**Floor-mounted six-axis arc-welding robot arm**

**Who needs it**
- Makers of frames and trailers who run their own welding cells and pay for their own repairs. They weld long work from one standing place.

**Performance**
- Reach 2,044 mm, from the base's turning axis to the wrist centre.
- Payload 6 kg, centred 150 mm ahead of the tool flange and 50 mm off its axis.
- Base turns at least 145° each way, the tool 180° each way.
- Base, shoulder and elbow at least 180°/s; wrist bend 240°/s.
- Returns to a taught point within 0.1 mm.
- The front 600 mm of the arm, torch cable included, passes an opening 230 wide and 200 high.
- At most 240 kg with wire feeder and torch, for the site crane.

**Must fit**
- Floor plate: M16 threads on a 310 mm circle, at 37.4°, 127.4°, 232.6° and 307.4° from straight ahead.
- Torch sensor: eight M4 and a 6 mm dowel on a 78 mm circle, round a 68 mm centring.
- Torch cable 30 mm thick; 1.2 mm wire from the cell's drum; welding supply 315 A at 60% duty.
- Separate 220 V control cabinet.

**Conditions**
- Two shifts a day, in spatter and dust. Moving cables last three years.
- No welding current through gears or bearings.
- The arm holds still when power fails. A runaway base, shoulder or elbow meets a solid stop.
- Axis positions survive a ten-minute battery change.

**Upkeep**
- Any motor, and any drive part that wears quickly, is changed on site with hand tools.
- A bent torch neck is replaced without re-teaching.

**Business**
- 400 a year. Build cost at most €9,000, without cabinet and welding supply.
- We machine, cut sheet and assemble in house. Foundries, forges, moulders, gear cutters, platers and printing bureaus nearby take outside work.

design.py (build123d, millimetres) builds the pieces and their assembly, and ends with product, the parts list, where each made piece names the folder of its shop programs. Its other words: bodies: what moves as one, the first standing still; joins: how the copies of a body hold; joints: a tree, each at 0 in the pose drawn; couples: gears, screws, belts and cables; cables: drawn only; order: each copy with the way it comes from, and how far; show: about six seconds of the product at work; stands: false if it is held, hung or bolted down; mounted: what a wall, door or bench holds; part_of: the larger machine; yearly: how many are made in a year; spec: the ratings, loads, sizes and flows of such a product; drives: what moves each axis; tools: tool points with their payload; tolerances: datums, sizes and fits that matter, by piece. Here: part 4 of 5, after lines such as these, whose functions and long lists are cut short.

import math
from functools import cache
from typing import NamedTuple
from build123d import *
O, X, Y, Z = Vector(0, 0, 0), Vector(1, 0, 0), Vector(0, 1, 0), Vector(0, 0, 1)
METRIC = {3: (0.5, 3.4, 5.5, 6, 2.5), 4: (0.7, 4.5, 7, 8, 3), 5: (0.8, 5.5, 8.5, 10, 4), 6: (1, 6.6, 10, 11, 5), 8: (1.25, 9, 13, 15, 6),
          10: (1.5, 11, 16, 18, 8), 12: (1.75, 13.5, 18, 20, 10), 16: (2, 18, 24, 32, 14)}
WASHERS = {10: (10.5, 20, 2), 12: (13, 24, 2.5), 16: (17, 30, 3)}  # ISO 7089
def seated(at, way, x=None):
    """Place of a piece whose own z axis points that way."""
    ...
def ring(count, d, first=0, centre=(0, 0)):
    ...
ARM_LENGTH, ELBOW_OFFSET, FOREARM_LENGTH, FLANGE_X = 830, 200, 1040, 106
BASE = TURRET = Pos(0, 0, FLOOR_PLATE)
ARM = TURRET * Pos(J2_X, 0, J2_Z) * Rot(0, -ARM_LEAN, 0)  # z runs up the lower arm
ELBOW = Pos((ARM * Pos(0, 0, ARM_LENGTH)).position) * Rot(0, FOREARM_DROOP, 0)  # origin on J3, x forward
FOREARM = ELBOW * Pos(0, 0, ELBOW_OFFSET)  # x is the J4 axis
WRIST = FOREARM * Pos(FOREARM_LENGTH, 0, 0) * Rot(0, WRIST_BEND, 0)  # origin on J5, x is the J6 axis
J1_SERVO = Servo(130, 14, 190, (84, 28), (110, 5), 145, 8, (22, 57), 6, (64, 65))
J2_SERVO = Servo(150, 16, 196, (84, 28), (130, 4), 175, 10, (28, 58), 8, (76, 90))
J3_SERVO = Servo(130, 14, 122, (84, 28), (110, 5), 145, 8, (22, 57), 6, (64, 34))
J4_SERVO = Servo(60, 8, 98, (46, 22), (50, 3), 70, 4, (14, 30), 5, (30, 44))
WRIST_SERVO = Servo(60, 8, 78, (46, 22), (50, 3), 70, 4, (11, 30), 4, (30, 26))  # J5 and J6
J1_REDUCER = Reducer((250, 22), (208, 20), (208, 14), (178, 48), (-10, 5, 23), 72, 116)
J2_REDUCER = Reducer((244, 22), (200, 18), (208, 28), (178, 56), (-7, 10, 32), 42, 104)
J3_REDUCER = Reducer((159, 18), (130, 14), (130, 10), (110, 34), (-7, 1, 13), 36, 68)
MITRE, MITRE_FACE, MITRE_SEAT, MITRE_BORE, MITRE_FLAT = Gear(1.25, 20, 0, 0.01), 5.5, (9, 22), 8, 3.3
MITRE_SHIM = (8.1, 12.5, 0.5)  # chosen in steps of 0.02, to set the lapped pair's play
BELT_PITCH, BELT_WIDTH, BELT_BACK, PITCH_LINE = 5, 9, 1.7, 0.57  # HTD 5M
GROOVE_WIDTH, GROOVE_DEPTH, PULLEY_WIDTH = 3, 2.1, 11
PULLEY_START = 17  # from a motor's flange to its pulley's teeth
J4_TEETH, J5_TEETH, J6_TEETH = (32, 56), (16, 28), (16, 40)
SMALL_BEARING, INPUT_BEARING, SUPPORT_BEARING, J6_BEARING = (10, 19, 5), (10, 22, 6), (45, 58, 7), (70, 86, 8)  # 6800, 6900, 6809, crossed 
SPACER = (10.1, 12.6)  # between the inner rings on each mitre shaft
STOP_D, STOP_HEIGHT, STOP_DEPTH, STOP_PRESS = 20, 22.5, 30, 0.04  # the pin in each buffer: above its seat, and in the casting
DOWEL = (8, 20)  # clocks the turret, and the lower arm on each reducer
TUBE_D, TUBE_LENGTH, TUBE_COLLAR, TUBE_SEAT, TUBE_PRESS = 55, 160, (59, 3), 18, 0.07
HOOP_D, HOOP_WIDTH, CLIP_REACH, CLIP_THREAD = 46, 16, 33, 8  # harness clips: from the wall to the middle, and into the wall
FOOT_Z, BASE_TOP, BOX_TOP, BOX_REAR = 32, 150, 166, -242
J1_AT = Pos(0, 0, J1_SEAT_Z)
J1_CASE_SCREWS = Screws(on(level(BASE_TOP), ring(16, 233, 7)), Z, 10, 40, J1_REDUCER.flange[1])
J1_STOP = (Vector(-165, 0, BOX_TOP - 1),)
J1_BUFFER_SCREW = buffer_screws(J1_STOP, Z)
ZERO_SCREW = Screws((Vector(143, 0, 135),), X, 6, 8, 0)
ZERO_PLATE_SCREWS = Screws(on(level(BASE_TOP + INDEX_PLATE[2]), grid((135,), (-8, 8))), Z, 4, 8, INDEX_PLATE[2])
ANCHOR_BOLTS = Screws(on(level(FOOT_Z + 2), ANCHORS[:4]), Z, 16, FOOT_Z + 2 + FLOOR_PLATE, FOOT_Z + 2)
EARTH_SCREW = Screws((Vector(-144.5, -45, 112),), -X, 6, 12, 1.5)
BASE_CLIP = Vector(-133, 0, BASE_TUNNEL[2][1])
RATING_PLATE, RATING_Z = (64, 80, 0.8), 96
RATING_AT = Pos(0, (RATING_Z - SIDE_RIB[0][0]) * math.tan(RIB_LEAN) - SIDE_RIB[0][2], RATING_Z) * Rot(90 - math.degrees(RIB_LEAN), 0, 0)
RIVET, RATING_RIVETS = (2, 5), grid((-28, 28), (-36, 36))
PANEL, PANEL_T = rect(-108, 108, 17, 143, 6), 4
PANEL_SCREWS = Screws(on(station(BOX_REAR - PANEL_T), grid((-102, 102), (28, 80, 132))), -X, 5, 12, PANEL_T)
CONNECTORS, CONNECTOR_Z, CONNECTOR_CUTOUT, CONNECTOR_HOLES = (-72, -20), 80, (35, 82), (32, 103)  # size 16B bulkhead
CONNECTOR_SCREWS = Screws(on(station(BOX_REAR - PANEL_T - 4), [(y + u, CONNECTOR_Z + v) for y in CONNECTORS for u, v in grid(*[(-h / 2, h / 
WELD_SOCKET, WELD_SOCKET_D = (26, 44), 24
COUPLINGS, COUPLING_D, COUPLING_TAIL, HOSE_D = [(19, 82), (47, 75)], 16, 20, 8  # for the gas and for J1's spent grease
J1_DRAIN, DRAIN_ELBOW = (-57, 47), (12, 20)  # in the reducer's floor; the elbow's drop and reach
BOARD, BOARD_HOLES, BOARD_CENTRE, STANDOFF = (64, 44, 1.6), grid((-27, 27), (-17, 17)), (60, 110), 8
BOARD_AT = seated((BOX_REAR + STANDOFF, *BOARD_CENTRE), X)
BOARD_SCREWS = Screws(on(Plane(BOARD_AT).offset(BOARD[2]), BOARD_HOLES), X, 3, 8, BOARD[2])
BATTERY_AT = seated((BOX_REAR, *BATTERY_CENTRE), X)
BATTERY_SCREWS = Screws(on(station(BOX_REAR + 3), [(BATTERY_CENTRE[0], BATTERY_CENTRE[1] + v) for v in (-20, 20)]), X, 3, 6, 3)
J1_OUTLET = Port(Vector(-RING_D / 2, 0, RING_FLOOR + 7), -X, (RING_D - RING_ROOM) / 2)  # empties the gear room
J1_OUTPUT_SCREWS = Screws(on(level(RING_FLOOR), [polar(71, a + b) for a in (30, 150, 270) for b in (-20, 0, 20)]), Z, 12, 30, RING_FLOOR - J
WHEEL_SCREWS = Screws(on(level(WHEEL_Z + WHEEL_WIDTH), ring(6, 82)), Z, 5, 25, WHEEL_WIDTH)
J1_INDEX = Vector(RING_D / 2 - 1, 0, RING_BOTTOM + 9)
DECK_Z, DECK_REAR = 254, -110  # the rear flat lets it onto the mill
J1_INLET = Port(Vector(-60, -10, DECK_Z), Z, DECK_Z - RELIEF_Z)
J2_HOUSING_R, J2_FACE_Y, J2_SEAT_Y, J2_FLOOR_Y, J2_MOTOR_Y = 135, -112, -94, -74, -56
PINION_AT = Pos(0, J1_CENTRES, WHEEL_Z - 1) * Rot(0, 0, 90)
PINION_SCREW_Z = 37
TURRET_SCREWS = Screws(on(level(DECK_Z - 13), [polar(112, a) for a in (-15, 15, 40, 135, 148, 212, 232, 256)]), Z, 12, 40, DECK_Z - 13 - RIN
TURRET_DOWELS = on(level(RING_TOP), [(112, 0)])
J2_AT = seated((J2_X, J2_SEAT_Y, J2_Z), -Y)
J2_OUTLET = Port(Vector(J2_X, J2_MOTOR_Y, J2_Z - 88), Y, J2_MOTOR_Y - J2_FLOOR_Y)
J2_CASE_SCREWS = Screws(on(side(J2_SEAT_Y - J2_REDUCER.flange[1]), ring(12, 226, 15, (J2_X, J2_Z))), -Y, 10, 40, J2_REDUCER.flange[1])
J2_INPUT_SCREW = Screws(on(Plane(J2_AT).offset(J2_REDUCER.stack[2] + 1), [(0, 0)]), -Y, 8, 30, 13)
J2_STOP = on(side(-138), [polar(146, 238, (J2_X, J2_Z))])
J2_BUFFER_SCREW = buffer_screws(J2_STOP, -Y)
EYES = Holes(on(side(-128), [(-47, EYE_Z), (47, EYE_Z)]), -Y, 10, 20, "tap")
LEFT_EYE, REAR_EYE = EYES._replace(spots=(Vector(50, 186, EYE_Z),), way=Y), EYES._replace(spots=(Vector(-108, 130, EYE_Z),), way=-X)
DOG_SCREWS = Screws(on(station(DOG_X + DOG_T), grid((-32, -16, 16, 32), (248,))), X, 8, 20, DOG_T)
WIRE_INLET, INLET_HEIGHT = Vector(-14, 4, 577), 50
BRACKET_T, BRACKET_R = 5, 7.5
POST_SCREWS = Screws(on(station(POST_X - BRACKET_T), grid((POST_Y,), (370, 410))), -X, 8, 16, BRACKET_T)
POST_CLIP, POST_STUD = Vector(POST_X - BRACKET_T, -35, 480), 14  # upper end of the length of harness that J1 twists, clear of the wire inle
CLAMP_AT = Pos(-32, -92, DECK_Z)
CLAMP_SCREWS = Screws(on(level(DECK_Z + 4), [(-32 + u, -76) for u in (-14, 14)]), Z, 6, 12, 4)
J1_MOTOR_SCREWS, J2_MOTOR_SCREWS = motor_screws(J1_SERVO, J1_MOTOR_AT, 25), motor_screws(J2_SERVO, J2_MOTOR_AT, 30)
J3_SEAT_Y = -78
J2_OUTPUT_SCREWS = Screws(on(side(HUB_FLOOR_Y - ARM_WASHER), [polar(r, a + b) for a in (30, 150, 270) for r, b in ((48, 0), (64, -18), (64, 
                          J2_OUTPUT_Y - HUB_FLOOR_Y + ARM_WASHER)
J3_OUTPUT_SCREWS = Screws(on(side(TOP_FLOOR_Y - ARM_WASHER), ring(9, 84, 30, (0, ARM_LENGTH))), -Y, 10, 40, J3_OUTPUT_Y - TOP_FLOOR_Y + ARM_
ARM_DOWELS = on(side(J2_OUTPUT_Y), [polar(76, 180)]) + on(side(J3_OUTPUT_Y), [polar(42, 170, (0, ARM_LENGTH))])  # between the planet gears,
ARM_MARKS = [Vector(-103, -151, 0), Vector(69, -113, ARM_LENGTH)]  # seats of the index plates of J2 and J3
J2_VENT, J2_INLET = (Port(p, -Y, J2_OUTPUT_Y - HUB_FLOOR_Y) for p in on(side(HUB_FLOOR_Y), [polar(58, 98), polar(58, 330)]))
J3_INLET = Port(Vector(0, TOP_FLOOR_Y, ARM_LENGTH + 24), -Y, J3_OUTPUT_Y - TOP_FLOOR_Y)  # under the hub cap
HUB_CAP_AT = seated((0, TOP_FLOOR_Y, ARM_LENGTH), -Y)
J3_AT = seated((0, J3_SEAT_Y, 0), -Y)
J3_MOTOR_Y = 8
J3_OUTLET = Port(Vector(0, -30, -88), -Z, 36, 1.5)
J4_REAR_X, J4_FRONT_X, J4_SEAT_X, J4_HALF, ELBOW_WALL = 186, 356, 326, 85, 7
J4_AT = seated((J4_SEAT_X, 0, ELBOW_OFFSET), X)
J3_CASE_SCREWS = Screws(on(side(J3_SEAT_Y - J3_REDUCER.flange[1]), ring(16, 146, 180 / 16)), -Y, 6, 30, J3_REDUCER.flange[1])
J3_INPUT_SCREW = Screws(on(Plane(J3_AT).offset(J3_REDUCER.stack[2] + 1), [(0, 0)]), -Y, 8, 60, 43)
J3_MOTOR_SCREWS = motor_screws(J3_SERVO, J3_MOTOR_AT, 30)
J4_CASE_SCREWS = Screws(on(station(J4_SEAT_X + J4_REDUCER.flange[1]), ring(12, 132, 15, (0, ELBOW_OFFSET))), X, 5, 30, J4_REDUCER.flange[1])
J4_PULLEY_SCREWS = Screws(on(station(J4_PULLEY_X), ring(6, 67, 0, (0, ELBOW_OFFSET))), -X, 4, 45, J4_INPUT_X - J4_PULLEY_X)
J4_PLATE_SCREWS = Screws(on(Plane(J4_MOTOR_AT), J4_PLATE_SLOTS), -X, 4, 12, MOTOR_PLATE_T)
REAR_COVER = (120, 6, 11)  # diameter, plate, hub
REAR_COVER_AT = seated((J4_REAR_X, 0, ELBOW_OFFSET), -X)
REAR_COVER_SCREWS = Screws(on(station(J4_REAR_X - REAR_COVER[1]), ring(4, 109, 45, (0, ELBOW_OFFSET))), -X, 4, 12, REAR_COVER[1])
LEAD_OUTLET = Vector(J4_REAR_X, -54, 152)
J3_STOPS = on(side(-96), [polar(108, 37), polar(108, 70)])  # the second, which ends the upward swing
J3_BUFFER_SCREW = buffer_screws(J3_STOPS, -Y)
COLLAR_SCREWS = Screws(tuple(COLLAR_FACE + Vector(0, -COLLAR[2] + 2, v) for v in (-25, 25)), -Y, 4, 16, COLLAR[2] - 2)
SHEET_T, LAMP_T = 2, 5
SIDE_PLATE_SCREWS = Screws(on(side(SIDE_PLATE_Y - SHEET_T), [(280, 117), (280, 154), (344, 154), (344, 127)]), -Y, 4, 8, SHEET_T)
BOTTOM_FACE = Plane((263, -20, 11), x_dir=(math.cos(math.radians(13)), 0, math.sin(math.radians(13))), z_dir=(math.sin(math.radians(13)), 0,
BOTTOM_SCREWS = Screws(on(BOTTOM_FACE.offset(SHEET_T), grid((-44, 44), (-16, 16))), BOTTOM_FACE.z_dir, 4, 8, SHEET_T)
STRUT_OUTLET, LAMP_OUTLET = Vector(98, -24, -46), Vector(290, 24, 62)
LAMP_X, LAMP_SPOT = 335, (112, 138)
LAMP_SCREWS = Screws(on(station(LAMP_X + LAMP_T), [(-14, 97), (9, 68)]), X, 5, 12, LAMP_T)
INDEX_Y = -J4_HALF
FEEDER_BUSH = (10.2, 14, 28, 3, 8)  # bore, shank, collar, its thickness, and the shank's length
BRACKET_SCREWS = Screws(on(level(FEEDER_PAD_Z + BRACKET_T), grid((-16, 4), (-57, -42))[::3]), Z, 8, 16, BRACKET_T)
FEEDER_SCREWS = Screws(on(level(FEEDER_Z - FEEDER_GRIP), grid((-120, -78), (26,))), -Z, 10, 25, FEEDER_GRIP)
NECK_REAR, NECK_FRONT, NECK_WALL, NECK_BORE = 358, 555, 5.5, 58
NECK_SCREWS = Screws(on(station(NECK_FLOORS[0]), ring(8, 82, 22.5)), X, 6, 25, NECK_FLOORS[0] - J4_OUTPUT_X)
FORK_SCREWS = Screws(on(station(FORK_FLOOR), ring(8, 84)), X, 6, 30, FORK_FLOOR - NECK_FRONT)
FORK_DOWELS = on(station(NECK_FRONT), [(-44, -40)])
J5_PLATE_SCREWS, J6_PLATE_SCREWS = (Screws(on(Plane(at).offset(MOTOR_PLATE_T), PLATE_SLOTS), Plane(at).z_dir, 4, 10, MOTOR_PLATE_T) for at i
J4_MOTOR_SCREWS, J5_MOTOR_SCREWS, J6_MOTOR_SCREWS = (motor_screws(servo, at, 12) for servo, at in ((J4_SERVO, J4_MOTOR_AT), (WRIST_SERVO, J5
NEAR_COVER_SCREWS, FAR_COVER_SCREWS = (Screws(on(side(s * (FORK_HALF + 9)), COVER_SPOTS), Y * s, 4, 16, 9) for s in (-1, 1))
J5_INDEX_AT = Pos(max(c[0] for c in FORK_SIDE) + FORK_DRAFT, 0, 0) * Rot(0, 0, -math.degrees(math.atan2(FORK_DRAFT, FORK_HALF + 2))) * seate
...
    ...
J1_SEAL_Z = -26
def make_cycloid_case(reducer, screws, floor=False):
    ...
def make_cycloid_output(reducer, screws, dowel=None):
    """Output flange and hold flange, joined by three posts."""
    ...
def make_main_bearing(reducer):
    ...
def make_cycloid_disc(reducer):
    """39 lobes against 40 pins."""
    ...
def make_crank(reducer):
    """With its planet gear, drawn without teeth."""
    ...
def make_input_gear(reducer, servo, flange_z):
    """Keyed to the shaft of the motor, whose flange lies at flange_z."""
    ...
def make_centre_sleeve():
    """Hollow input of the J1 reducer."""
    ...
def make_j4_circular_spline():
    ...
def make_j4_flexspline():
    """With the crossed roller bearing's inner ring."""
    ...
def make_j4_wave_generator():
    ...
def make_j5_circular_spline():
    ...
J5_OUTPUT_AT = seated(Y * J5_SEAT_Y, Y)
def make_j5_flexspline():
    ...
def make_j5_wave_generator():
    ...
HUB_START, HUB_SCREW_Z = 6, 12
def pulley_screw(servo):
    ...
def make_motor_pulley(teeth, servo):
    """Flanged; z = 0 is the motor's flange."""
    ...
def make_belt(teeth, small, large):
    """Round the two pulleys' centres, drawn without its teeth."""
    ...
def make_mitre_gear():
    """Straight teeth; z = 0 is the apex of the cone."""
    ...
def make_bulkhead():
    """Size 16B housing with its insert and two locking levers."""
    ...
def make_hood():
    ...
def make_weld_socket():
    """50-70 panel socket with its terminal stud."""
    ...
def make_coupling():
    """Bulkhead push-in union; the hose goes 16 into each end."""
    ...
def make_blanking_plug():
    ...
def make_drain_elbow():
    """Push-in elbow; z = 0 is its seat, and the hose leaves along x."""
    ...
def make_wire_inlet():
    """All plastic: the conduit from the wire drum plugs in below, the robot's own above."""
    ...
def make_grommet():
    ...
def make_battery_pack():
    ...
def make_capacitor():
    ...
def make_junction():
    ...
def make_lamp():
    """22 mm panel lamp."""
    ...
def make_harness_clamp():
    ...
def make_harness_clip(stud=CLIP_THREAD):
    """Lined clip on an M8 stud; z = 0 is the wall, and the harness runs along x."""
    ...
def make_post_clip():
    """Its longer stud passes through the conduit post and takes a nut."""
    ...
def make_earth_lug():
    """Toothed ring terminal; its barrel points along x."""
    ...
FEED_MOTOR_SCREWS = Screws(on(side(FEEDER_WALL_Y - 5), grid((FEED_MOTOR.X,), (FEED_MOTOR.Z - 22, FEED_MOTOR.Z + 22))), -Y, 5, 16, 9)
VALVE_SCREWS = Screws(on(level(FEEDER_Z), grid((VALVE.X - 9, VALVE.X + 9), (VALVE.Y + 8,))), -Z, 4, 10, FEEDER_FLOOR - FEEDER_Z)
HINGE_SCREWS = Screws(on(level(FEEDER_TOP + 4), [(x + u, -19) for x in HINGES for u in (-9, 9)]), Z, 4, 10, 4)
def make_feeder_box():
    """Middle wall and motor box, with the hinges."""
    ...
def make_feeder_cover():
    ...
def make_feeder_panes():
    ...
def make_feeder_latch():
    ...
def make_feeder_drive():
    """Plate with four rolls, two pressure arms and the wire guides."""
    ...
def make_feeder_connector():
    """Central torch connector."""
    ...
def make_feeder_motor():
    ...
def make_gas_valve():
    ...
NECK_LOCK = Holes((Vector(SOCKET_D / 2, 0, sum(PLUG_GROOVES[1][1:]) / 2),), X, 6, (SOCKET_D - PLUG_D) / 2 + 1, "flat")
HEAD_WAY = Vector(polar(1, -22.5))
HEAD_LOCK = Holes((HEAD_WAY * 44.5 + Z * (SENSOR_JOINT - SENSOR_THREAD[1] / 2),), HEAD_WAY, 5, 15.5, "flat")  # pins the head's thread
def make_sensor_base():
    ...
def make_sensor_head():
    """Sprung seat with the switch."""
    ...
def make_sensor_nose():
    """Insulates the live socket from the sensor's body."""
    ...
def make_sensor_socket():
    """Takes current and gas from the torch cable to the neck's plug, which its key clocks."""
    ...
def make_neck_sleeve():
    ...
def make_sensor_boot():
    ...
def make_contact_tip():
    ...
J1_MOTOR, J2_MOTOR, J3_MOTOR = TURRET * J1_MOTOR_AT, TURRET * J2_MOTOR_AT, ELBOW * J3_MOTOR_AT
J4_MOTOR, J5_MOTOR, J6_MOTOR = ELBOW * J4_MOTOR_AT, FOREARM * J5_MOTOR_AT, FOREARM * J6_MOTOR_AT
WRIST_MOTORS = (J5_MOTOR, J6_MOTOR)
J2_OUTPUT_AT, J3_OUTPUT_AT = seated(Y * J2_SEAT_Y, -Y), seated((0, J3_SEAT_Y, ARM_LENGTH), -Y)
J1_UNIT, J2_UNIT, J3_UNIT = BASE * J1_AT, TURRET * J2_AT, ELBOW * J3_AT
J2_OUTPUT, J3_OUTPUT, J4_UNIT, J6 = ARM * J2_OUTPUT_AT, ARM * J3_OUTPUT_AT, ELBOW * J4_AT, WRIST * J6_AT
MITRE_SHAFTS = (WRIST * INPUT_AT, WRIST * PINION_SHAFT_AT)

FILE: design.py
INPUT_BEARINGS = [WRIST * TRUNNION_AT * Pos(0, 0, z) for z in TRUNNION_BEARINGS]
SMALL_BEARINGS = [WRIST * PINION_SHAFT_AT * Pos(0, 0, z) for z in PINION_BEARINGS]
GREASE_PLUGS = [(TURRET, J1_OUTLET), (TURRET, J1_INLET), (TURRET, J2_OUTLET), (ARM, J2_VENT), (ARM, J3_INLET), (ELBOW, J3_OUTLET), *((WRIST, port) for port in WRIST_PORTS)]
CLIPS = [BASE * seated(BASE_CLIP, -Z, X), *(ARM * seated(seat, Y, Z) for seat in CLIP_SEATS)]
EARTH_LUG = BASE * seated(EARTH_SCREW.tapped().spots[0], -X, -Y)
CONNECTORS_AT = [BASE * seated((BOX_REAR - PANEL_T, y, CONNECTOR_Z), -X, -Y) for y in CONNECTORS]
WELD_SOCKET_AT = BASE * seated((BOX_REAR - PANEL_T, *WELD_SOCKET), -X)
LAMP = ELBOW * seated((LAMP_X + LAMP_T, *LAMP_SPOT), X)
# The notches meet with J1 and J4 in the middle, the lower arm upright, the forearm square to it, and the flange pointing down
INDEX_PLATES = [("J1 ring", TURRET * seated(J1_INDEX, X, -Z)),
                ("Elbow housing", ELBOW * seated((J4_FRONT_X - 7, INDEX_Y, ELBOW_OFFSET), -Y)), ("Neck", FOREARM * seated((NECK_REAR + 7, INDEX_Y, 0), -Y, -X)),
                ("J2 reducer case", J2_UNIT * Pos(-111, 0, J2_REDUCER.flange[1])), ("Lower arm", ARM * seated(ARM_MARKS[0], -X, Y)),
                ("J3 reducer case", J3_UNIT * Pos(73, 0, J3_REDUCER.flange[1])), ("Lower arm", ARM * seated(ARM_MARKS[1], X, Y)),
                ("Fork", FOREARM * J5_INDEX_AT), ("Wrist housing", WRIST * seated((0, sum(UPRIGHT_Y) / 2, INDEX_LUG[2][1]), Z, -Y))]
STOPS = [BASE * seated(J1_STOP[0], Z), TURRET * seated(J2_STOP[0], -Y), *(ELBOW * seated(seat, -Y) for seat in J3_STOPS)]
DRAIN = J1_UNIT * seated((*J1_DRAIN, J1_SEAL_Z), -Z, -X)
WARNINGS = [place * seated(Z * (-servo.length - servo.cap[1]), -Z) for place, servo in ((J2_MOTOR, J2_SERVO), (J3_MOTOR, J3_SERVO))]  # on the encoders' rear faces
BELT_START = PULLEY_START + (PULLEY_WIDTH - BELT_WIDTH) / 2
O_RING_Z = 0.75


def discs(place, reducer):
    _, low, high = reducer.stack
    return [place * Pos(0, 0, z) for z in (low + 0.05, (low + high) / 2 + 0.5)]


def cranks(place, reducer):
    return [place * Pos(*spot) for spot in ring(3, reducer.cranks, 90)]


def main_bearings(place, reducer):
    return [place * Pos(0, 0, z) for z in (reducer.stack[1] - reducer_radii(reducer)[1], reducer.stack[2])]


def belt_to(motor, wheel):
    """Centre of the driven pulley, as seen from the motor."""
    return tuple(Plane(motor).to_local_coords(wheel.position))[:2]


if __name__ == "__main__":
    assembly = Compound(children=[
        # base
        BASE * make_base(),  # Base-1
        *ANCHOR_BOLTS.copies(BASE),  # Anchor bolt
        *ANCHOR_BOLTS.washers(BASE),  # Anchor washer
        BASE * RATING_AT * make_rating_plate(),  # Rating plate-1
        *[BASE * RATING_AT * Pos(*spot, RATING_PLATE[2]) * make_drive_rivet() for spot in RATING_RIVETS],  # Drive rivet
        *ZERO_SCREW.copies(BASE),  # Zero screw
        BASE * Pos(0, 0, BASE_TOP) * make_zero_plate(),  # Zero plate-1
        *ZERO_PLATE_SCREWS.copies(BASE),  # Zero plate screw
        *[place * make_stop_pin() for place in STOPS],  # Stop pin
        *[place * make_buffer() for place in STOPS],  # Buffer
        *[place * Pos(0, 0, STOP_HEIGHT) * make_ring(*WASHERS[12]) for place in STOPS],  # Buffer washer
        *J1_BUFFER_SCREW.copies(BASE),  # J1 buffer screw
        EARTH_LUG * make_earth_lug(),  # Earth lug-1
        *EARTH_SCREW.copies(BASE),  # Earth screw
        *[place * make_harness_clip() for place in CLIPS],  # Harness clip
        *[link * seated(port.at - port.way, port.way) * make_set_screw(8, 8) for link, port in GREASE_PLUGS],  # Grease plug
        BASE * PANEL_AT * make_connector_plate(),  # Connector plate-1
        *PANEL_SCREWS.copies(BASE),  # Panel screw
        *[place * make_bulkhead() for place in CONNECTORS_AT],  # Connector
        *[place * make_hood() for place in CONNECTORS_AT],  # Connector hood
        *CONNECTOR_SCREWS.copies(BASE),  # Connector screw
        WELD_SOCKET_AT * make_weld_socket(),  # Welding socket-1
        BASE * seated((BOX_REAR, *WELD_SOCKET), X) * make_nut(WELD_SOCKET_D, 30, 6),  # Socket nut-1

        *[BASE * seated((BOX_REAR - PANEL_T, *spot), -X) * make_coupling() for spot in COUPLINGS],  # Coupling
        *[BASE * seated((BOX_REAR, *spot), X) * make_nut(COUPLING_D, 19, 5) for spot in COUPLINGS],  # Coupling nut
        BASE * seated((BOX_REAR - PANEL_T - COUPLING_TAIL, *COUPLINGS[1]), -X) * make_blanking_plug(),  # Drain plug-1
        *[BASE * seated((BOX_REAR - PANEL_T, p.Y, p.Z), X) * make_ring(3, 4.2, STANDOFF + PANEL_T) for p in BOARD_SCREWS.spots],  # Standoff
        BASE * BOARD_AT * make_battery_board(),  # Battery board-1
        BASE * BOARD_AT * Pos(0, 0, BOARD[2]) * make_capacitor(),  # Capacitor-1
        *BOARD_SCREWS.copies(BASE),  # Board screw
        BASE * BATTERY_AT * make_battery_pack(),  # Battery pack-1
        *BATTERY_SCREWS.copies(BASE),  # Battery screw
        # J1
        J1_UNIT * make_cycloid_case(J1_REDUCER, J1_CASE_SCREWS.within(J1_AT), floor=True),  # J1 reducer case-1
        J1_UNIT * make_cycloid_output(J1_REDUCER, J1_OUTPUT_SCREWS.within(J1_AT)),  # J1 reducer output-1
        J1_UNIT * make_centre_sleeve(),  # J1 reducer input-1
        *[place * make_main_bearing(J1_REDUCER) for place in main_bearings(J1_UNIT, J1_REDUCER)],  # J1 main bearing
        *[place * make_cycloid_disc(J1_REDUCER) for place in discs(J1_UNIT, J1_REDUCER)],  # J1 cycloid disc
        *[place * make_crank(J1_REDUCER) for place in cranks(J1_UNIT, J1_REDUCER)],  # J1 crank
        J1_UNIT * Pos(0, 0, J1_SEAL_Z) * make_lip_seal(),  # Lip seal-1
        DRAIN * make_drain_elbow(),  # Drain elbow-1
        J1_UNIT * Pos(0, 0, O_RING_Z) * make_o_ring(J1_REDUCER.spigot[0]),  # J1 case O-ring-1
        *J1_CASE_SCREWS.copies(BASE),  # J1 case screw
        TURRET * make_j1_ring(),  # J1 ring-1
        *J1_OUTPUT_SCREWS.copies(TURRET),  # J1 output screw
        TURRET * WHEEL_AT * make_j1_wheel(),  # J1 wheel-1
        *WHEEL_SCREWS.copies(TURRET),  # Wheel screw
        *[place * make_index_plate() for _, place in INDEX_PLATES],  # Index plate
        # turret
        TURRET * make_turret(),  # Turret-1
        *[TURRET * Pos(p - Z * DOWEL[1] / 2) * make_pin(*DOWEL) for p in TURRET_DOWELS],  # Turret dowel
        *TURRET_SCREWS.copies(TURRET),  # Turret screw
        TURRET * Pos(0, 0, DECK_Z - 1 - TUBE_LENGTH) * make_cable_tube(),  # Cable tube-1
        J1_MOTOR * make_motor_stator(J1_SERVO),  # J1 stator-1
        J1_MOTOR * make_motor_rotor(J1_SERVO),  # J1 rotor-1
        J1_MOTOR * make_motor_brake(J1_SERVO),  # J1 brake-1
        J1_MOTOR * make_motor_encoder(J1_SERVO),  # J1 encoder-1
        J1_MOTOR * Pos(0, 0, -O_RING_Z) * make_o_ring(J1_SERVO.pilot[0] + 2),  # J1 motor O-ring-1
        TURRET * PINION_AT * make_j1_pinion(),  # J1 pinion-1
        TURRET * PINION_AT * seated((keyway(J1_SERVO)[1] + 4.8, 0, PINION_SCREW_Z), X) * make_set_screw(5, 5),  # Pinion set screw-1
        *J1_MOTOR_SCREWS.copies(TURRET),  # J1 motor screw
        TURRET * DOG_AT * make_stop_dog(),  # Stop dog-1
        *DOG_SCREWS.copies(TURRET),  # Dog screw
        *[TURRET * seated(p, eyes.way) * make_eye_bolt() for eyes in (EYES, LEFT_EYE, REAR_EYE) for p in eyes.spots],  # Eye bolt
        TURRET * make_conduit_post(),  # Conduit post-1
        *POST_SCREWS.copies(TURRET),  # Post screw
        TURRET * Pos(WIRE_INLET) * make_wire_inlet(),  # Wire inlet-1
        TURRET * seated(WIRE_INLET - Z * BRACKET_T, -Z) * make_nut(COUPLING_D, 22, 6),  # Inlet nut-1
        TURRET * seated(POST_CLIP, -X, Z) * make_post_clip(),  # Post clip-1
        TURRET * seated(POST_CLIP + X * BRACKET_T, X) * make_nut(8, 13, 6.8),  # Clip nut-1
        TURRET * CLAMP_AT * make_harness_clamp(),  # Harness clamp-1
        *CLAMP_SCREWS.copies(TURRET),  # Clamp screw
        *J2_BUFFER_SCREW.copies(TURRET),  # J2 buffer screw
        # J2
        J2_UNIT * make_cycloid_case(J2_REDUCER, J2_CASE_SCREWS.within(J2_AT)),  # J2 reducer case-1
        J2_OUTPUT * make_cycloid_output(J2_REDUCER, J2_OUTPUT_SCREWS.within(J2_OUTPUT_AT), Plane(J2_OUTPUT_AT).to_local_coords(ARM_DOWELS[0])),  # J2 reducer output-1
        J2_MOTOR * Pos(0, 0, J2_MOTOR_Y - J2_SEAT_Y) * make_input_gear(J2_REDUCER, J2_SERVO, J2_SEAT_Y - J2_MOTOR_Y),  # J2 reducer input-1
        *[place * make_main_bearing(J2_REDUCER) for place in main_bearings(J2_UNIT, J2_REDUCER)],  # J2 main bearing
        *[place * make_cycloid_disc(J2_REDUCER) for place in discs(J2_OUTPUT, J2_REDUCER)],  # J2 cycloid disc
        *[place * make_crank(J2_REDUCER) for place in cranks(J2_OUTPUT, J2_REDUCER)],  # J2 crank
        J2_UNIT * Pos(0, 0, O_RING_Z) * make_o_ring(J2_REDUCER.spigot[0]),  # J2 case O-ring-1
        *J2_CASE_SCREWS.copies(TURRET),  # J2 case screw
        J2_MOTOR * make_motor_stator(J2_SERVO),  # J2 stator-1
        J2_MOTOR * make_motor_rotor(J2_SERVO),  # J2 rotor-1
        J2_MOTOR * make_motor_brake(J2_SERVO),  # J2 brake-1
        J2_MOTOR * make_motor_encoder(J2_SERVO),  # J2 encoder-1
        *[place * make_warning_plate() for place in WARNINGS],  # Warning plate
        J2_MOTOR * Pos(0, 0, -O_RING_Z) * make_o_ring(J2_SERVO.pilot[0] + 2),  # J2 motor O-ring-1
        *J2_MOTOR_SCREWS.copies(TURRET),  # J2 motor screw
        *J2_INPUT_SCREW.copies(TURRET),  # J2 input screw
        # lower arm
        ARM * make_lower_arm(),  # Lower arm-1
        *J2_OUTPUT_SCREWS.copies(ARM),  # J2 output screw
        ARM * seated(J2_INLET.at, -Y) * make_grease_nipple(),  # Grease nipple-1
        *J3_OUTPUT_SCREWS.copies(ARM),  # J3 output screw
        *J2_OUTPUT_SCREWS.washers(ARM),  # J2 output washer
        *J3_OUTPUT_SCREWS.washers(ARM),  # J3 output washer
        *[ARM * seated(p - Y * DOWEL[1] / 2, Y) * make_pin(*DOWEL) for p in ARM_DOWELS],  # Arm dowel
        ARM * HUB_CAP_AT * Pos(0, 0, 15) * make_stud(10, 30),  # Cap stud-1
        ARM * HUB_CAP_AT * make_hub_cap(),  # Hub cap-1
        # J3
        J3_UNIT * make_cycloid_case(J3_REDUCER, J3_CASE_SCREWS.within(J3_AT)),  # J3 reducer case-1
        J3_OUTPUT * make_cycloid_output(J3_REDUCER, J3_OUTPUT_SCREWS.within(J3_OUTPUT_AT), Plane(J3_OUTPUT_AT).to_local_coords(ARM_DOWELS[1])),  # J3 reducer output-1
        J3_UNIT * make_input_gear(J3_REDUCER, J3_SERVO, J3_SEAT_Y - J3_MOTOR_Y),  # J3 reducer input-1
        *[place * make_main_bearing(J3_REDUCER) for place in main_bearings(J3_UNIT, J3_REDUCER)],  # J3 main bearing
        *[place * make_cycloid_disc(J3_REDUCER) for place in discs(J3_OUTPUT, J3_REDUCER)],  # J3 cycloid disc
        *[place * make_crank(J3_REDUCER) for place in cranks(J3_OUTPUT, J3_REDUCER)],  # J3 crank
        J3_UNIT * Pos(0, 0, O_RING_Z) * make_o_ring(J3_REDUCER.spigot[0]),  # J3 case O-ring-1
        *J3_CASE_SCREWS.copies(ELBOW),  # J3 case screw
        J3_MOTOR * make_motor_stator(J3_SERVO),  # J3 stator-1
        J3_MOTOR * make_motor_rotor(J3_SERVO),  # J3 rotor-1
        J3_MOTOR * make_motor_brake(J3_SERVO),  # J3 brake-1
        J3_MOTOR * make_motor_encoder(J3_SERVO),  # J3 encoder-1
        J3_MOTOR * Pos(0, 0, -O_RING_Z) * make_o_ring(J3_SERVO.pilot[0] + 2),  # J3 motor O-ring-1
        *J3_MOTOR_SCREWS.copies(ELBOW),  # J3 motor screw
        *J3_INPUT_SCREW.copies(ELBOW),  # J3 input screw
        # elbow
        ELBOW * make_elbow_housing(),  # Elbow housing-1
        *J3_BUFFER_SCREW.copies(ELBOW),  # J3 buffer screw
        ELBOW * COLLAR_AT * make_cable_collar(),  # Cable collar-1
        *COLLAR_SCREWS.copies(ELBOW),  # Collar screw
        *[ELBOW * seated(*outlet) * make_grommet() for outlet in ((LEAD_OUTLET, -X), (STRUT_OUTLET, -Z))],  # Grommet
        ELBOW * SIDE_PLATE_AT * make_side_plate(),  # Side plate-1
        *SIDE_PLATE_SCREWS.copies(ELBOW),  # Side plate screw
        ELBOW * BOTTOM_FACE.location * make_bottom_cover(),  # Bottom cover-1
        *BOTTOM_SCREWS.copies(ELBOW),  # Bottom cover screw
        ELBOW * BOTTOM_FACE.location * make_junction(),  # Junction-1
        *JUNCTION_SCREWS.copies(ELBOW),  # Junction screw
        ELBOW * LAMP_BRACKET_AT * make_lamp_bracket(),  # Lamp bracket-1
        *LAMP_SCREWS.copies(ELBOW),  # Lamp bracket screw
        LAMP * make_lamp(),  # Lamp-1
        LAMP * Pos(0, 0, -LAMP_T - 6) * make_nut(22, 27, 6),  # Lamp nut-1
        # the wrist motors
        *[place * make_motor_stator(WRIST_SERVO) for place in WRIST_MOTORS],  # Wrist stator
        *[place * make_motor_rotor(WRIST_SERVO) for place in WRIST_MOTORS],  # Wrist rotor
        *[place * make_motor_brake(WRIST_SERVO) for place in WRIST_MOTORS],  # Wrist brake
        *[place * make_motor_encoder(WRIST_SERVO) for place in WRIST_MOTORS],  # Wrist encoder
        *[place * pulley_screw(servo) * make_set_screw(4, 4) for place, servo in ((J4_MOTOR, J4_SERVO), (J5_MOTOR, WRIST_SERVO), (J6_MOTOR, WRIST_SERVO))],  # Pulley set screw
        *[place * make_motor_pulley(J5_TEETH[0], WRIST_SERVO) for place in WRIST_MOTORS],  # Motor pulley
        *[place * make_wrist_motor_plate() for place in WRIST_MOTORS],  # Wrist motor plate
        # J4
        J4_MOTOR * make_motor_stator(J4_SERVO),  # J4 stator-1
        J4_MOTOR * make_motor_rotor(J4_SERVO),  # J4 rotor-1
        J4_MOTOR * make_motor_brake(J4_SERVO),  # J4 brake-1
        J4_MOTOR * make_motor_encoder(J4_SERVO),  # J4 encoder-1
        J4_UNIT * make_j4_circular_spline(),  # J4 circular spline-1
        J4_UNIT * make_j4_flexspline(),  # J4 flexspline-1
        J4_UNIT * make_j4_wave_generator(),  # J4 wave generator-1
        *J4_CASE_SCREWS.copies(ELBOW),  # J4 case screw
        ELBOW * J4_PULLEY_AT * make_j4_pulley(),  # J4 pulley-1
        *J4_PULLEY_SCREWS.copies(ELBOW),  # J4 pulley screw
        J4_MOTOR * make_j4_motor_plate(),  # J4 motor plate-1
        J4_MOTOR * make_motor_pulley(J4_TEETH[0], J4_SERVO),  # J4 motor pulley-1
        J4_MOTOR * Pos(0, 0, BELT_START) * make_belt(J4_TEETH, (0, 0), belt_to(J4_MOTOR, J4_UNIT)),  # J4 belt-1
        *J4_MOTOR_SCREWS.copies(ELBOW),  # J4 motor screw
        *J4_PLATE_SCREWS.copies(ELBOW),  # J4 plate screw
        ELBOW * REAR_COVER_AT * make_rear_cover(),  # Rear cover-1
        ELBOW * REAR_COVER_AT * Pos(0, 0, REAR_COVER[2] - TUBE_LENGTH) * make_cable_tube(),  # Cable tube-2
        *REAR_COVER_SCREWS.copies(ELBOW),  # Rear cover screw
        # wire feeder
        ELBOW * make_feeder_bracket(),  # Feeder bracket-1
        *BRACKET_SCREWS.copies(ELBOW),  # Bracket screw
        ELBOW * make_feeder_insulator(),  # Feeder insulator-1
        *[ELBOW * seated(p + Z * WASHERS[10][2], -Z) * make_bush(FEEDER_BUSH) for p in FEEDER_SCREWS.spots],  # Feeder bush
        *FEEDER_SCREWS.washers(ELBOW),  # Feeder washer
        ELBOW * make_feeder_box(),  # Feeder box-1
        ELBOW * make_feeder_cover(),  # Feeder cover-1
        ELBOW * make_feeder_panes(),  # Feeder window-1
        ELBOW * make_feeder_latch(),  # Feeder latch-1
        ELBOW * make_feeder_drive(),  # Feeder rolls-1
        ELBOW * make_feeder_connector(),  # Feeder connector-1
        ELBOW * make_feeder_motor(),  # Feeder motor-1
        ELBOW * make_gas_valve(),  # Gas valve-1
        *FEED_MOTOR_SCREWS.copies(ELBOW),  # Feed motor screw
        *VALVE_SCREWS.copies(ELBOW),  # Valve screw
        *HINGE_SCREWS.copies(ELBOW),  # Hinge screw
        *FEEDER_SCREWS.copies(ELBOW),  # Feeder screw
        # forearm
        FOREARM * make_neck(),  # Neck-1
        *NECK_SCREWS.copies(FOREARM),  # Neck screw
        FOREARM * CENTRING_AT * make_centring_ring(),  # Centring ring-1
        FOREARM * seated(O, X) * make_guide_tube(),  # Guide tube-1
        *[FOREARM * seated(p - X * 8, X) * make_pin(6, 16) for p in FORK_DOWELS],  # Fork dowel
        FOREARM * make_fork(),  # Fork-1
        *FORK_SCREWS.copies(FOREARM),  # Fork screw
        FOREARM * make_right_cover(),  # Right cover-1
        FOREARM * make_left_cover(),  # Left cover-1
        *NEAR_COVER_SCREWS.copies(FOREARM),  # Right cover screw
        *FAR_COVER_SCREWS.copies(FOREARM),  # Left cover screw
        # J5
        *J5_MOTOR_SCREWS.copies(FOREARM),  # J5 motor screw
        *J5_PLATE_SCREWS.copies(FOREARM),  # J5 plate screw
        J5_MOTOR * Pos(0, 0, BELT_START) * make_belt(J5_TEETH, (0, 0), belt_to(J5_MOTOR, WRIST)),  # J5 belt-1
        FOREARM * J5_PULLEY_AT * make_j5_pulley(),  # J5 pulley-1
        *J5_PULLEY_SCREWS.copies(FOREARM),  # J5 pulley screw
        FOREARM * J5_AT * make_j5_circular_spline(),  # J5 circular spline-1
        WRIST * J5_OUTPUT_AT * make_j5_flexspline(),  # J5 flexspline-1
        FOREARM * J5_AT * make_j5_wave_generator(),  # J5 wave generator-1
        *J5_CASE_SCREWS.copies(FOREARM),  # J5 case screw
        FOREARM * SUPPORT_AT * make_bearing_ring(),  # Bearing ring-1
        *SUPPORT_SCREWS.copies(FOREARM),  # Bearing ring screw
        FOREARM * SUPPORT_AT * Pos(0, 0, SUPPORT_Z) * make_outer_ring(SUPPORT_BEARING),  # Support outer ring-1
        FOREARM * SUPPORT_AT * Pos(0, 0, SUPPORT_Z) * make_inner_ring(SUPPORT_BEARING),  # Support inner ring-1
        WRIST * make_wrist_housing(),  # Wrist housing-1
        *WRIST_SCREWS.copies(WRIST),  # Wrist screw
        WRIST * TRUNNION_AT * make_trunnion(),  # Trunnion-1
        *TRUNNION_SCREWS.copies(WRIST),  # Trunnion screw
        # J6
        *J6_MOTOR_SCREWS.copies(FOREARM),  # J6 motor screw
        *J6_PLATE_SCREWS.copies(FOREARM),  # J6 plate screw
        J6_MOTOR * Pos(0, 0, BELT_START) * make_belt(J6_TEETH, (0, 0), belt_to(J6_MOTOR, WRIST)),  # J6 belt-1
        WRIST * INPUT_AT * make_j6_input_pulley(),  # J6 input pulley-1
        WRIST * PINION_SHAFT_AT * make_j6_pinion_shaft(),  # J6 pinion shaft-1
        *[place * make_mitre_gear() for place in MITRE_SHAFTS],  # Mitre gear
        *[place * Pos(0, 0, MITRE_SEAT[1] - MITRE_SHIM[2]) * make_ring(*MITRE_SHIM) for place in MITRE_SHAFTS],  # Mitre shim
        *[place * Pos(0, 0, MITRE_SEAT[0] - 1) * make_ring(4.3, 12, 1) for place in MITRE_SHAFTS],  # Mitre washer
        *[screw for place in MITRE_SHAFTS for screw in MITRE_SCREW.copies(place)],  # Mitre screw
        *[place * make_outer_ring(INPUT_BEARING) for place in INPUT_BEARINGS],  # Input outer ring
        *[place * make_inner_ring(INPUT_BEARING) for place in INPUT_BEARINGS],  # Input inner ring
        WRIST * TRUNNION_AT * Pos(0, 0, TRUNNION_RIB) * make_ring(*SPACER, TRUNNION_BEARINGS[1] - TRUNNION_RIB),  # Input shim-1
        WRIST * PINION_SHAFT_AT * make_pinion_spacer(),  # Pinion spacer-1
        *[place * make_outer_ring(SMALL_BEARING) for place in SMALL_BEARINGS],  # Small outer ring
        *[place * make_inner_ring(SMALL_BEARING) for place in SMALL_BEARINGS],  # Small inner ring
        WRIST * PINION_SHAFT_AT * Pos(0, 0, -19) * make_cap_seal(),  # Cap seal-1
        J6 * make_cable_guard(),  # Cable guard-1
        J6 * Pos(0, 0, SEAL_X) * make_lip_seal(),  # Lip seal-2
        J6 * make_j6_gear(),  # J6 gear-1
        J6 * Rot(0, 0, GEAR_TURN) * make_j6_gear_half(),  # J6 gear half-1
        J6 * Pos(0, 0, BEARING_X - SHEET_T) * make_clamp_ring(),  # Clamp ring-1
        J6 * Pos(0, 0, BEARING_X) * make_outer_ring(J6_BEARING),  # J6 outer ring-1
        J6 * Pos(0, 0, BEARING_X) * make_inner_ring(J6_BEARING),  # J6 inner ring-1
        J6 * make_tool_flange(),  # Tool flange-1
        *GEAR_SCREWS.copies(WRIST),  # Gear screw
        WRIST * CAP_AT * make_j6_cap(),  # J6 cap-1
        *CAP_SCREWS.copies(WRIST),  # J6 cap screw
        # torch
        *[WRIST * seated(p - X * TOOL_PIN_HOLE.depth, X) * make_pin(*TOOL_PIN) for p in TOOL_DOWEL],  # Tool dowel
        J6 * make_insulator(),  # Insulator-1
        J6 * make_sensor_base(),  # Sensor base-1
        *[WRIST * seated(p, X) * make_bush(BUSH) for p in SENSOR_SCREWS.spots],  # Insulating bush
        *SENSOR_SCREWS.copies(WRIST),  # Sensor screw
        J6 * make_sensor_head(),  # Sensor head-1
        J6 * make_sensor_boot(),  # Sensor boot-1
        J6 * make_sensor_nose(),  # Sensor nose-1
        J6 * make_sensor_socket(),  # Sensor socket-1

        J6 * seated(HEAD_LOCK.spots[0] + HEAD_WAY * (12 - HEAD_LOCK.depth), HEAD_WAY, Z) * make_set_screw(5, 12),  # Head set screw-1
        J6 * seated((PLUG_GROOVES[1][0] + 10, 0, NECK_LOCK.spots[0].Z), X) * make_set_screw(6, 10),  # Neck set screw-1
        J6 * make_neck_plug(),  # Neck plug-1
        J6 * Pos(0, 0, sum(PLUG_GROOVES[0][1:]) / 2) * make_small_o_ring(PLUG_GROOVES[0]),  # Neck O-ring-1
        WRIST * make_neck_sleeve(),  # Neck sleeve-1
        WRIST * HOLDER_AT * Pos(0, 0, sum(HOLDER_GROOVES[1][1:]) / 2) * make_small_o_ring(HOLDER_GROOVES[1]),  # Nozzle O-ring-1
        WRIST * make_torch_neck(),  # Torch neck-1
        WRIST * HOLDER_AT * make_tip_holder(),  # Tip holder-1
        WRIST * HOLDER_AT * Pos(0, 0, HOLDER_LENGTH) * make_contact_tip(),  # Contact tip-1
    ])

# ================================================================ product
GREY, DARK, LIME, BLACK, MOTOR_GREY = "#b4b8c2 paint", "#35373c paint", "#b9d432 paint", "#1d1e20 paint", "#4b4e57 paint"
IRON, ALLOY = "ductile iron", "aluminium A356"  # the foundry treats the links to T6 and stress-relieves the iron before machining; neither is listed as a step
STEEL, GEAR_STEEL, BAR, SHEET, PLATE = "steel C45", "case-hardening steel 16MnCr5", "aluminium 6061-T6", "steel DC01", "structural steel S355"
MADE = {  # material and finish
    "Base": (IRON, DARK), "Turret": (IRON, GREY), "Lower arm": (ALLOY, GREY), "Elbow housing": (ALLOY, GREY), "Neck": (ALLOY, GREY), "Fork": (ALLOY, GREY),
    "Right cover": (ALLOY, LIME), "Left cover": (ALLOY, LIME), "Wrist housing": (ALLOY, GREY),
    "J1 ring": (STEEL, DARK), "Cable tube": (STEEL, "blackened steel"), "J1 wheel": (GEAR_STEEL, "steel"), "J1 pinion": (GEAR_STEEL, "steel"), "Hub cap": (BAR, GREY),
    "J4 pulley": (BAR, "aluminium"), "J5 pulley": (BAR, "aluminium"), "J6 input pulley": (STEEL, "blackened steel"), "J6 pinion shaft": (GEAR_STEEL, "steel"), "J6 gear": (GEAR_STEEL, "steel"),
    "Tool flange": (STEEL, "blackened steel"), "Insulator": ("phenolic laminate", "black plastic"), "Trunnion": (STEEL, "blackened steel"), "Bearing ring": (STEEL, "blackened steel"),
    "Rear cover": (BAR, BLACK), "Cable collar": ("acetal (POM)", "black plastic"), "J6 cap": (BAR, DARK), "Tip holder": ("brass C360", "brass"),
    "Torch neck": ("copper", "copper"),
    "Connector plate": (SHEET, DARK), "Clamp ring": (PLATE, "blackened steel"), "Rating plate": ("aluminium 5052-H32", "aluminium"), "Index plate": ("aluminium 5052-H32", "#9c5a50 paint"),
    "Stop dog": (PLATE, BLACK), "Side plate": (SHEET, BLACK), "Bottom cover": (SHEET, BLACK), "Lamp bracket": (PLATE, BLACK), "J4 motor plate": ("mild steel S235", "zinc steel"),
    "Wrist motor plate": ("mild steel S235", "zinc steel"), "Feeder bracket": (PLATE, BLACK), "Battery board": ("FR4", "green plastic"),
    "Pinion spacer": (STEEL, "blackened steel"), "Cable guard": ("acetal (POM)", "black plastic"), "Stop pin": ("alloy steel 42CrMo4", "blackened steel"), "J6 gear half": (GEAR_STEEL, "steel"),
    "Zero plate": ("aluminium 5052-H32", "#9c5a50 paint"), "Conduit post": (PLATE, BLACK), "Feeder insulator": ("phenolic laminate", "black plastic"), "Centring ring": (BAR, "aluminium"),
    "Guide tube": (BAR, "aluminium"), "Neck plug": ("brass C360", "brass")}
SCREWS = {
    "Anchor bolt": ANCHOR_BOLTS, "Zero screw": ZERO_SCREW, "J1 buffer screw": J1_BUFFER_SCREW, "Panel screw": PANEL_SCREWS, "Connector screw": CONNECTOR_SCREWS, "Board screw": BOARD_SCREWS,
    "Battery screw": BATTERY_SCREWS, "J1 case screw": J1_CASE_SCREWS, "J1 output screw": J1_OUTPUT_SCREWS, "Wheel screw": WHEEL_SCREWS, "Turret screw": TURRET_SCREWS, "J1 motor screw": J1_MOTOR_SCREWS,
    "Dog screw": DOG_SCREWS, "Clamp screw": CLAMP_SCREWS, "J2 buffer screw": J2_BUFFER_SCREW, "J2 case screw": J2_CASE_SCREWS, "J2 motor screw": J2_MOTOR_SCREWS, "J2 output screw": J2_OUTPUT_SCREWS,
    "J3 output screw": J3_OUTPUT_SCREWS, "J3 case screw": J3_CASE_SCREWS, "J3 motor screw": J3_MOTOR_SCREWS, "J3 buffer screw": J3_BUFFER_SCREW, "Collar screw": COLLAR_SCREWS,
    "Side plate screw": SIDE_PLATE_SCREWS, "Bottom cover screw": BOTTOM_SCREWS, "Junction screw": JUNCTION_SCREWS, "Lamp bracket screw": LAMP_SCREWS, "J4 case screw": J4_CASE_SCREWS,
    "J4 pulley screw": J4_PULLEY_SCREWS, "J4 motor screw": J4_MOTOR_SCREWS, "J4 plate screw": J4_PLATE_SCREWS, "Rear cover screw": REAR_COVER_SCREWS, "Bracket screw": BRACKET_SCREWS,
    "Feeder screw": FEEDER_SCREWS, "Feed motor screw": FEED_MOTOR_SCREWS, "Hinge screw": HINGE_SCREWS, "Neck screw": NECK_SCREWS, "Fork screw": FORK_SCREWS, "Right cover screw": NEAR_COVER_SCREWS, "Left cover screw": FAR_COVER_SCREWS,
    "J5 motor screw": J5_MOTOR_SCREWS, "J5 plate screw": J5_PLATE_SCREWS, "J5 pulley screw": J5_PULLEY_SCREWS, "J5 case screw": J5_CASE_SCREWS, "Bearing ring screw": SUPPORT_SCREWS,
    "Wrist screw": WRIST_SCREWS, "Trunnion screw": TRUNNION_SCREWS, "J6 motor screw": J6_MOTOR_SCREWS, "J6 plate screw": J6_PLATE_SCREWS, "Mitre screw": MITRE_SCREW, "Gear screw": GEAR_SCREWS,
    "J2 input screw": J2_INPUT_SCREW, "J3 input screw": J3_INPUT_SCREW, "J6 cap screw": CAP_SCREWS, "Sensor screw": SENSOR_SCREWS, "Earth screw": EARTH_SCREW,
    "Zero plate screw": ZERO_PLATE_SCREWS, "Post screw": POST_SCREWS, "Valve screw": VALVE_SCREWS}
LOCK = " with thread lock"  # it also seals the grease plugs, and the J2 motor screws, whose holes go through
DRY = ("Connector screw", "Earth screw", "Battery screw")  # they carry the earth, or pass through ABS
STRONG = ("Turret screw", "Dog screw", *(f"J{k} {part} screw" for k in (1, 2, 3) for part in ("case", "output")))  # class 12.9, bright with zinc flake
COUNTS = {**{name: len(screws.spots) for name, screws in SCREWS.items()}, "Anchor washer": 4, "Connector": 2, "Connector hood": 2, "Grommet": 2, "Coupling": 2, "Coupling nut": 2, "Standoff": 4, "Eye bolt": 4,
          "Drive rivet": len(RATING_RIVETS), "J2 output washer": len(J2_OUTPUT_SCREWS.spots), "J3 output washer": len(J3_OUTPUT_SCREWS.spots), "Feeder bush": 2, "Feeder washer": 2,
          "Insulating bush": len(SENSOR_SCREWS.spots), **{f"J{k} {part}": count for k in (1, 2, 3) for part, count in (("main bearing", 2), ("cycloid disc", 2), ("crank", 3))}}
MOTOR_PARTS = ("stator", "rotor", "brake", "encoder")


def thread(d, start, end, male=False, pitch=None):
    return {"male": male, "d": d, "pitch": pitch or METRIC[d][0], "from": list(start), "to": list(end)}


def tapped(screws, place):
    holes = screws.within(place).tapped()
    return [thread(holes.d, p, p - holes.way * holes.depth) for p in holes.spots]


def bought(name, material, finish, grams, threads=()):
    return {"bought": name, "material": material, "finish": finish, "grams": grams, **({"threads": list(threads)} if threads else {})}


def servo_pieces(prefix, servo, rating, brake, grams):
    name = f"AC servo motor 220 V {rating}, {servo.flange} flange, with absolute encoder and 24 V brake {brake} Nm"
    centre = [thread(8, Z * servo.shaft[1], Z * (servo.shaft[1] - SHAFT_THREAD))] * (servo.flange > 60)
    return {f"{prefix} stator": bought(name, "steel", MOTOR_GREY, round(0.66 * grams)), f"{prefix} rotor": bought(name, "steel", "steel", round(0.2 * grams), centre),
            f"{prefix} brake": bought(name, "steel", "blackened steel", round(0.11 * grams)), f"{prefix} encoder": bought(name, "aluminium", BLACK, round(0.03 * grams))}


def cycloid_pieces(prefix, name, grams, output_threads, input_threads=(), case_threads=()):
    finishes, threads = (BLACK, "blackened steel", *["steel"] * 4), (case_threads, output_threads, input_threads, (), (), ())
    return {part: bought(name, "steel", *facts) for part, *facts in zip(cycloid(prefix), finishes, grams, threads)}


def o_ring(seat):
    return {"bought": f"ORING {seat + 2}x2"}


def motor_pulley(teeth, servo, grams):
    return bought(f"flanged timing pulley HTD 5M, {teeth} teeth, {servo.shaft[0]} bore", "aluminium", "aluminium", grams, [thread(4, *((r, 0, HUB_SCREW_Z) for r in (servo.shaft[0], keyway(servo)[1])))])


def each(*names):
    """Every copy of the pieces named; a name that ends in a number is one copy."""
    return [c for n in names for c in ([n] if n[-2] == "-" or n[0] == "@" else [f"{n}-{k + 1}" for k in range(COUNTS.get(n, 1))])]


def motor(prefix, copy=1):
    return [f"{prefix} {part}-{copy}" for part in MOTOR_PARTS]


def cycloid(prefix):
    return [f"{prefix} {part}" for part in ("reducer case", "reducer output", "reducer input", "main bearing", "cycloid disc", "crank")]


def rounded(vector, digits=3):
    return [round(v, digits) for v in vector]


def point(link, p=O):
    return rounded(Plane(link).from_local_coords(Vector(p)))


def direction(link, way):
    return rounded(Plane(link).from_local_coords(Vector(way)) - link.position, 6)


def put(link, way, travel, *names):
    return {"put": each(*names), "from": direction(link, way), "travel": travel}


def drive_in(link, *names):
    """Screws go in along their own axes."""
    return [put(link, SCREWS[n].way, SCREWS[n].length + 5, n) for n in names]


def group(name, first, *steps):
    return {"group": name, "steps": [{"put": each(*first)}, *steps]}


def hinge(name, carrier, moves, link, at, axis, limits=None):
    return {"name": name, "type": "hinge", "on": carrier, "moves": moves, "at": point(link, at), "axis": direction(link, axis), **({"range": limits} if limits else {})}


def wrist_motor(axis, parts, place, plate, pulley_copy, screw):
    return group(f"{axis} motor", parts, put(place, Z, 40, plate), put(place, -Z, 17, f"{axis} motor screw"), put(place, Z, 30, pulley_copy), put(place, X, 10, f"Pulley set screw-{screw}"))


def mitre_steps(copy):
    shaft = MITRE_SHAFTS[copy - 1]
    return [put(shaft, -Z, 60, f"{part}-{copy}") for part in ("Mitre shim", "Mitre gear", "Mitre washer", "Mitre screw")]


def stop(*copies):
    return [f"{part}-{k}" for k in copies for part in ("Stop pin", "Buffer", "Buffer washer")]


def fit_stops(*copies):
    return [put(STOPS[k - 1], Z, STOP_DEPTH + 5, part) for k in copies for part in stop(k)]


def fit_marks(*copies):
    return [put(INDEX_PLATES[k - 1][1], Z, 10, f"Index plate-{k}") for k in copies]


def bearing(kind, copy):
    return f"{kind} outer ring-{copy}", f"{kind} inner ring-{copy}"


def fit_clip(copy, link, *moves):
    return {"put": [f"Harness clip-{copy}"], "path": [direction(link, move) for move in moves]}


def fit_plugs(*copies):
    return [put(link, port.way, 15, f"Grease plug-{k}") for k, (link, port) in enumerate(GREASE_PLUGS, 1) if k in copies]


FEEDER, FEEDER_LID = ("Feeder box", "Feeder rolls", "Feeder connector", "Feeder motor", "Gas valve"), ("Feeder cover", "Feeder window", "Feeder latch")
J1_CYCLOID, J4_WAVE, J5_WAVE = "hollow cycloidal reducer 100C, ratio 36.75", "large-bore strain wave reducer size 32, ratio 50", "strain wave reducer size 20, ratio 50"
FEEDER_UNIT, TORCH_MOUNT, PLUG = "four-roll robot wire feeder 24 V 80 W with gas valve", "torch collision sensor with 24 V switch and insulated, keyed socket", "heavy-duty connector size 16B with modular inserts, 400 V, to 40 A, with hood"
ROLLER, SUPPORT = "sealed crossed roller bearing 70 x 86 x 8", "ball bearing 6809-2RS, 45 x 58 x 7"
SEALED_INPUT = "ball bearing 6900-2RS, 10 x 22 x 6"  # its seals keep the mitres' grease off the J6 belt
PIECES = {
    **{name: {"folder": name.lower().replace(" ", "_"), "material": material, "finish": finish} for name, (material, finish) in MADE.items()},
    **{name: {"bought": screws.name + " class 12.9" * (name in STRONG) + LOCK * (name not in DRY) + " and zinc flake coat" * (name in STRONG), "finish": "blackened steel" if "cover" in name else "zinc steel"} for name, screws in SCREWS.items()},
    "Anchor bolt": {"bought": ANCHOR_BOLTS.name + " class 12.9", "finish": "blackened steel", "hosted": True}, "Anchor washer": {"bought": "ISO7089 M16", "finish": "blackened steel"},
    **servo_pieces("J1", J1_SERVO, "2 kW 7.7 Nm, to 4500 rpm", 12, 10500), **servo_pieces("J2", J2_SERVO, "3 kW 14.3 Nm, to 4000 rpm", 24, 17000),
    **servo_pieces("J3", J3_SERVO, "1.2 kW 4 Nm, to 5000 rpm", 12, 6800), **servo_pieces("Wrist", WRIST_SERVO, "200 W 0.64 Nm, to 6000 rpm", 1.3, 1200),
    **servo_pieces("J4", J4_SERVO, "400 W 1.27 Nm, to 6000 rpm", 1.3, 1600),
    **cycloid_pieces("J1", J1_CYCLOID, (7900, 6100, 1200, 280, 930, 125), tapped(J1_OUTPUT_SCREWS, J1_AT), tapped(WHEEL_SCREWS, J1_AT),
                     [thread(8, (*J1_DRAIN, J1_SEAL_Z), (*J1_DRAIN, -J1_REDUCER.spigot[1]))]),
    **cycloid_pieces("J2", "cycloidal reducer 110E, ratio 111", (6700, 7200, 360, 280, 1370, 205), tapped(J2_OUTPUT_SCREWS, J2_OUTPUT_AT)),
    **cycloid_pieces("J3", "cycloidal reducer 42N, ratio 126", (2200, 1800, 450, 70, 210, 60), tapped(J3_OUTPUT_SCREWS, J3_OUTPUT_AT)),
    "J4 circular spline": bought(J4_WAVE, "steel", "blackened steel", 2200), "J4 wave generator": bought(J4_WAVE, "steel", "steel", 1000, tapped(J4_PULLEY_SCREWS, J4_AT)),
    "J4 flexspline": bought(J4_WAVE, "steel", "steel", 1400, tapped(NECK_SCREWS, J4_AT * Pos(0, -ELBOW_OFFSET, 0))),
    "J5 circular spline": bought(J5_WAVE, "steel", "blackened steel", 370), "J5 wave generator": bought(J5_WAVE, "steel", "steel", 130, tapped(J5_PULLEY_SCREWS, J5_AT)),
    "J5 flexspline": bought(J5_WAVE, "steel", "steel", 250, tapped(WRIST_SCREWS, J5_OUTPUT_AT)),
    "Motor pulley": motor_pulley(J5_TEETH[0], WRIST_SERVO, 20), "J4 motor pulley": motor_pulley(J4_TEETH[0], J4_SERVO, 70),
    **{f"{axis} belt": bought(f"timing belt HTD {length}-5M-9", "rubber", "black rubber", round(length / 28)) for axis, length in (("J4", 420), ("J5", 820), ("J6", 720))},
    "Mitre gear": bought("hardened mitre gear of a lapped pair, module 1.25, 20 teeth, 8 D-bore", "steel", "steel", 20), "Mitre washer": bought("large washer ISO 7093 M4", "steel", "zinc steel", 1),
    "Small outer ring": {"bought": "BEARING 6800"}, "Small inner ring": {"bought": "BEARING 6800"}, "Input outer ring": bought(SEALED_INPUT, "steel", "steel", 7), "Input inner ring": bought(SEALED_INPUT, "steel", "steel", 3),
    "Input shim": bought("inner ring spacer 10 x 12.6 x 8", "steel", "steel", 3), "Mitre shim": bought("shim ring 8 x 12.5, 0.4 to 0.6 thick", "steel", "steel", 0.3),
    "Insulating bush": bought("insulating collar bush M4 x 25", "phenolic laminate", "black plastic", 1), "Feeder bush": bought("insulating collar bush M10 x 8", "phenolic laminate", "black plastic", 3),
    **{f"{part} washer": bought("ISO7089 M10 300 HV", "steel", "zinc steel", 3.6) for part in ("J2 output", "J3 output", "Feeder")}, "Buffer washer": {"bought": "ISO7089 M12"},
    "Neck O-ring": {"bought": "ORING 17.5x1.5", "material": "rubber FKM"}, "Nozzle O-ring": {"bought": "ORING 16.5x1.5", "material": "rubber FKM"}, "Drive rivet": bought("round head grooved pin ISO 8746 2 x 5", "steel", "zinc steel", 0.2),
    "Support outer ring": bought(SUPPORT, "steel", "steel", 25), "Support inner ring": bought(SUPPORT, "steel", "steel", 15),
    "J6 outer ring": bought(ROLLER, "steel", "steel", 65), "J6 inner ring": bought(ROLLER, "steel", "steel", 35),
    "Lip seal": bought("shaft lip seal 55 x 63 x 5", "rubber NBR", "black rubber", 4), "Cap seal": bought("end cap seal 28 x 4", "rubber NBR", "black rubber", 3),
    "J1 case O-ring": o_ring(J1_REDUCER.spigot[0]), "J2 case O-ring": o_ring(J2_REDUCER.spigot[0]), "J3 case O-ring": o_ring(J3_REDUCER.spigot[0]),
    "J1 motor O-ring": o_ring(J1_SERVO.pilot[0] + 2), "J2 motor O-ring": o_ring(J2_SERVO.pilot[0] + 2), "J3 motor O-ring": o_ring(J3_SERVO.pilot[0] + 2),
    "Pinion set screw": {"bought": "ISO4026 M5x5" + LOCK}, "Pulley set screw": {"bought": "ISO4026 M4x4" + LOCK}, "Neck set screw": {"bought": "ISO4026 M6x10" + LOCK},
    "Head set screw": {"bought": "ISO4026 M5x12" + LOCK},
    "Grease plug": {"bought": "ISO4026 M8x8" + LOCK}, "Cap stud": {"bought": "ROD M10x30" + LOCK},
    "Turret dowel": {"bought": "ISO2338 8x20"}, "Fork dowel": {"bought": "ISO2338 6x16"}, "Arm dowel": {"bought": "ISO2338 8x20"}, "Standoff": {"bought": "STANDOFF M3x12"},
    "Tool dowel": bought("insulating zirconia dowel 6 m6 x 16", "ceramic", "white plastic", 3),
    "Grease nipple": bought("grease nipple DIN 71412 A M8", "steel", "zinc steel", 6, [thread(8, O, Z * -6, True)]),
    "Eye bolt": bought("eye bolt DIN 580 M10", "steel", "zinc steel", 110, [thread(10, O, Z * -17, True)]),
    "Buffer": bought("polyurethane sleeve 32 x 20 x 22, 95 Shore A", "TPU", "#77797e plastic", 13),
    "Harness clamp": bought("harness clamp 46 with foot", "aluminium", "black plastic", 70),
    "Harness clip": bought("rubber-lined clip 46 on an M8 stud" + LOCK, "steel", "zinc steel", 55, [thread(8, O, Z * -CLIP_THREAD, True)]),
    "Post clip": bought("rubber-lined clip 46 on an M8 x 14 stud", "steel", "zinc steel", 57, [thread(8, O, Z * -POST_STUD, True)]),
    "Clip nut": {"bought": "ISO4032 M8" + LOCK, "finish": "zinc steel"},
    "Earth lug": bought("toothed ring terminal M6, 4 mm2", "copper", "copper", 3),
    "Connector": bought(PLUG, "aluminium", "zinc steel", 220), "Connector hood": bought(PLUG, "aluminium", "#c3c6c4 paint", 240),
    "Welding socket": bought("insulated welding panel socket 50-70, 400 A", "brass", "black plastic", 120, [thread(WELD_SOCKET_D, Z * -1, Z * -24, True, 1.5)]),
    "Socket nut": bought("locknut M24 x 1.5", "PA6", "black plastic", 3, [thread(WELD_SOCKET_D, O, Z * 6, pitch=1.5)]),
    "Coupling": bought("bulkhead push-in union M16 x 1.5 for 8 mm hose", "brass", "brass", 45, [thread(COUPLING_D, Z * -1, Z * -COUPLING_TAIL, True, 1.5)]),
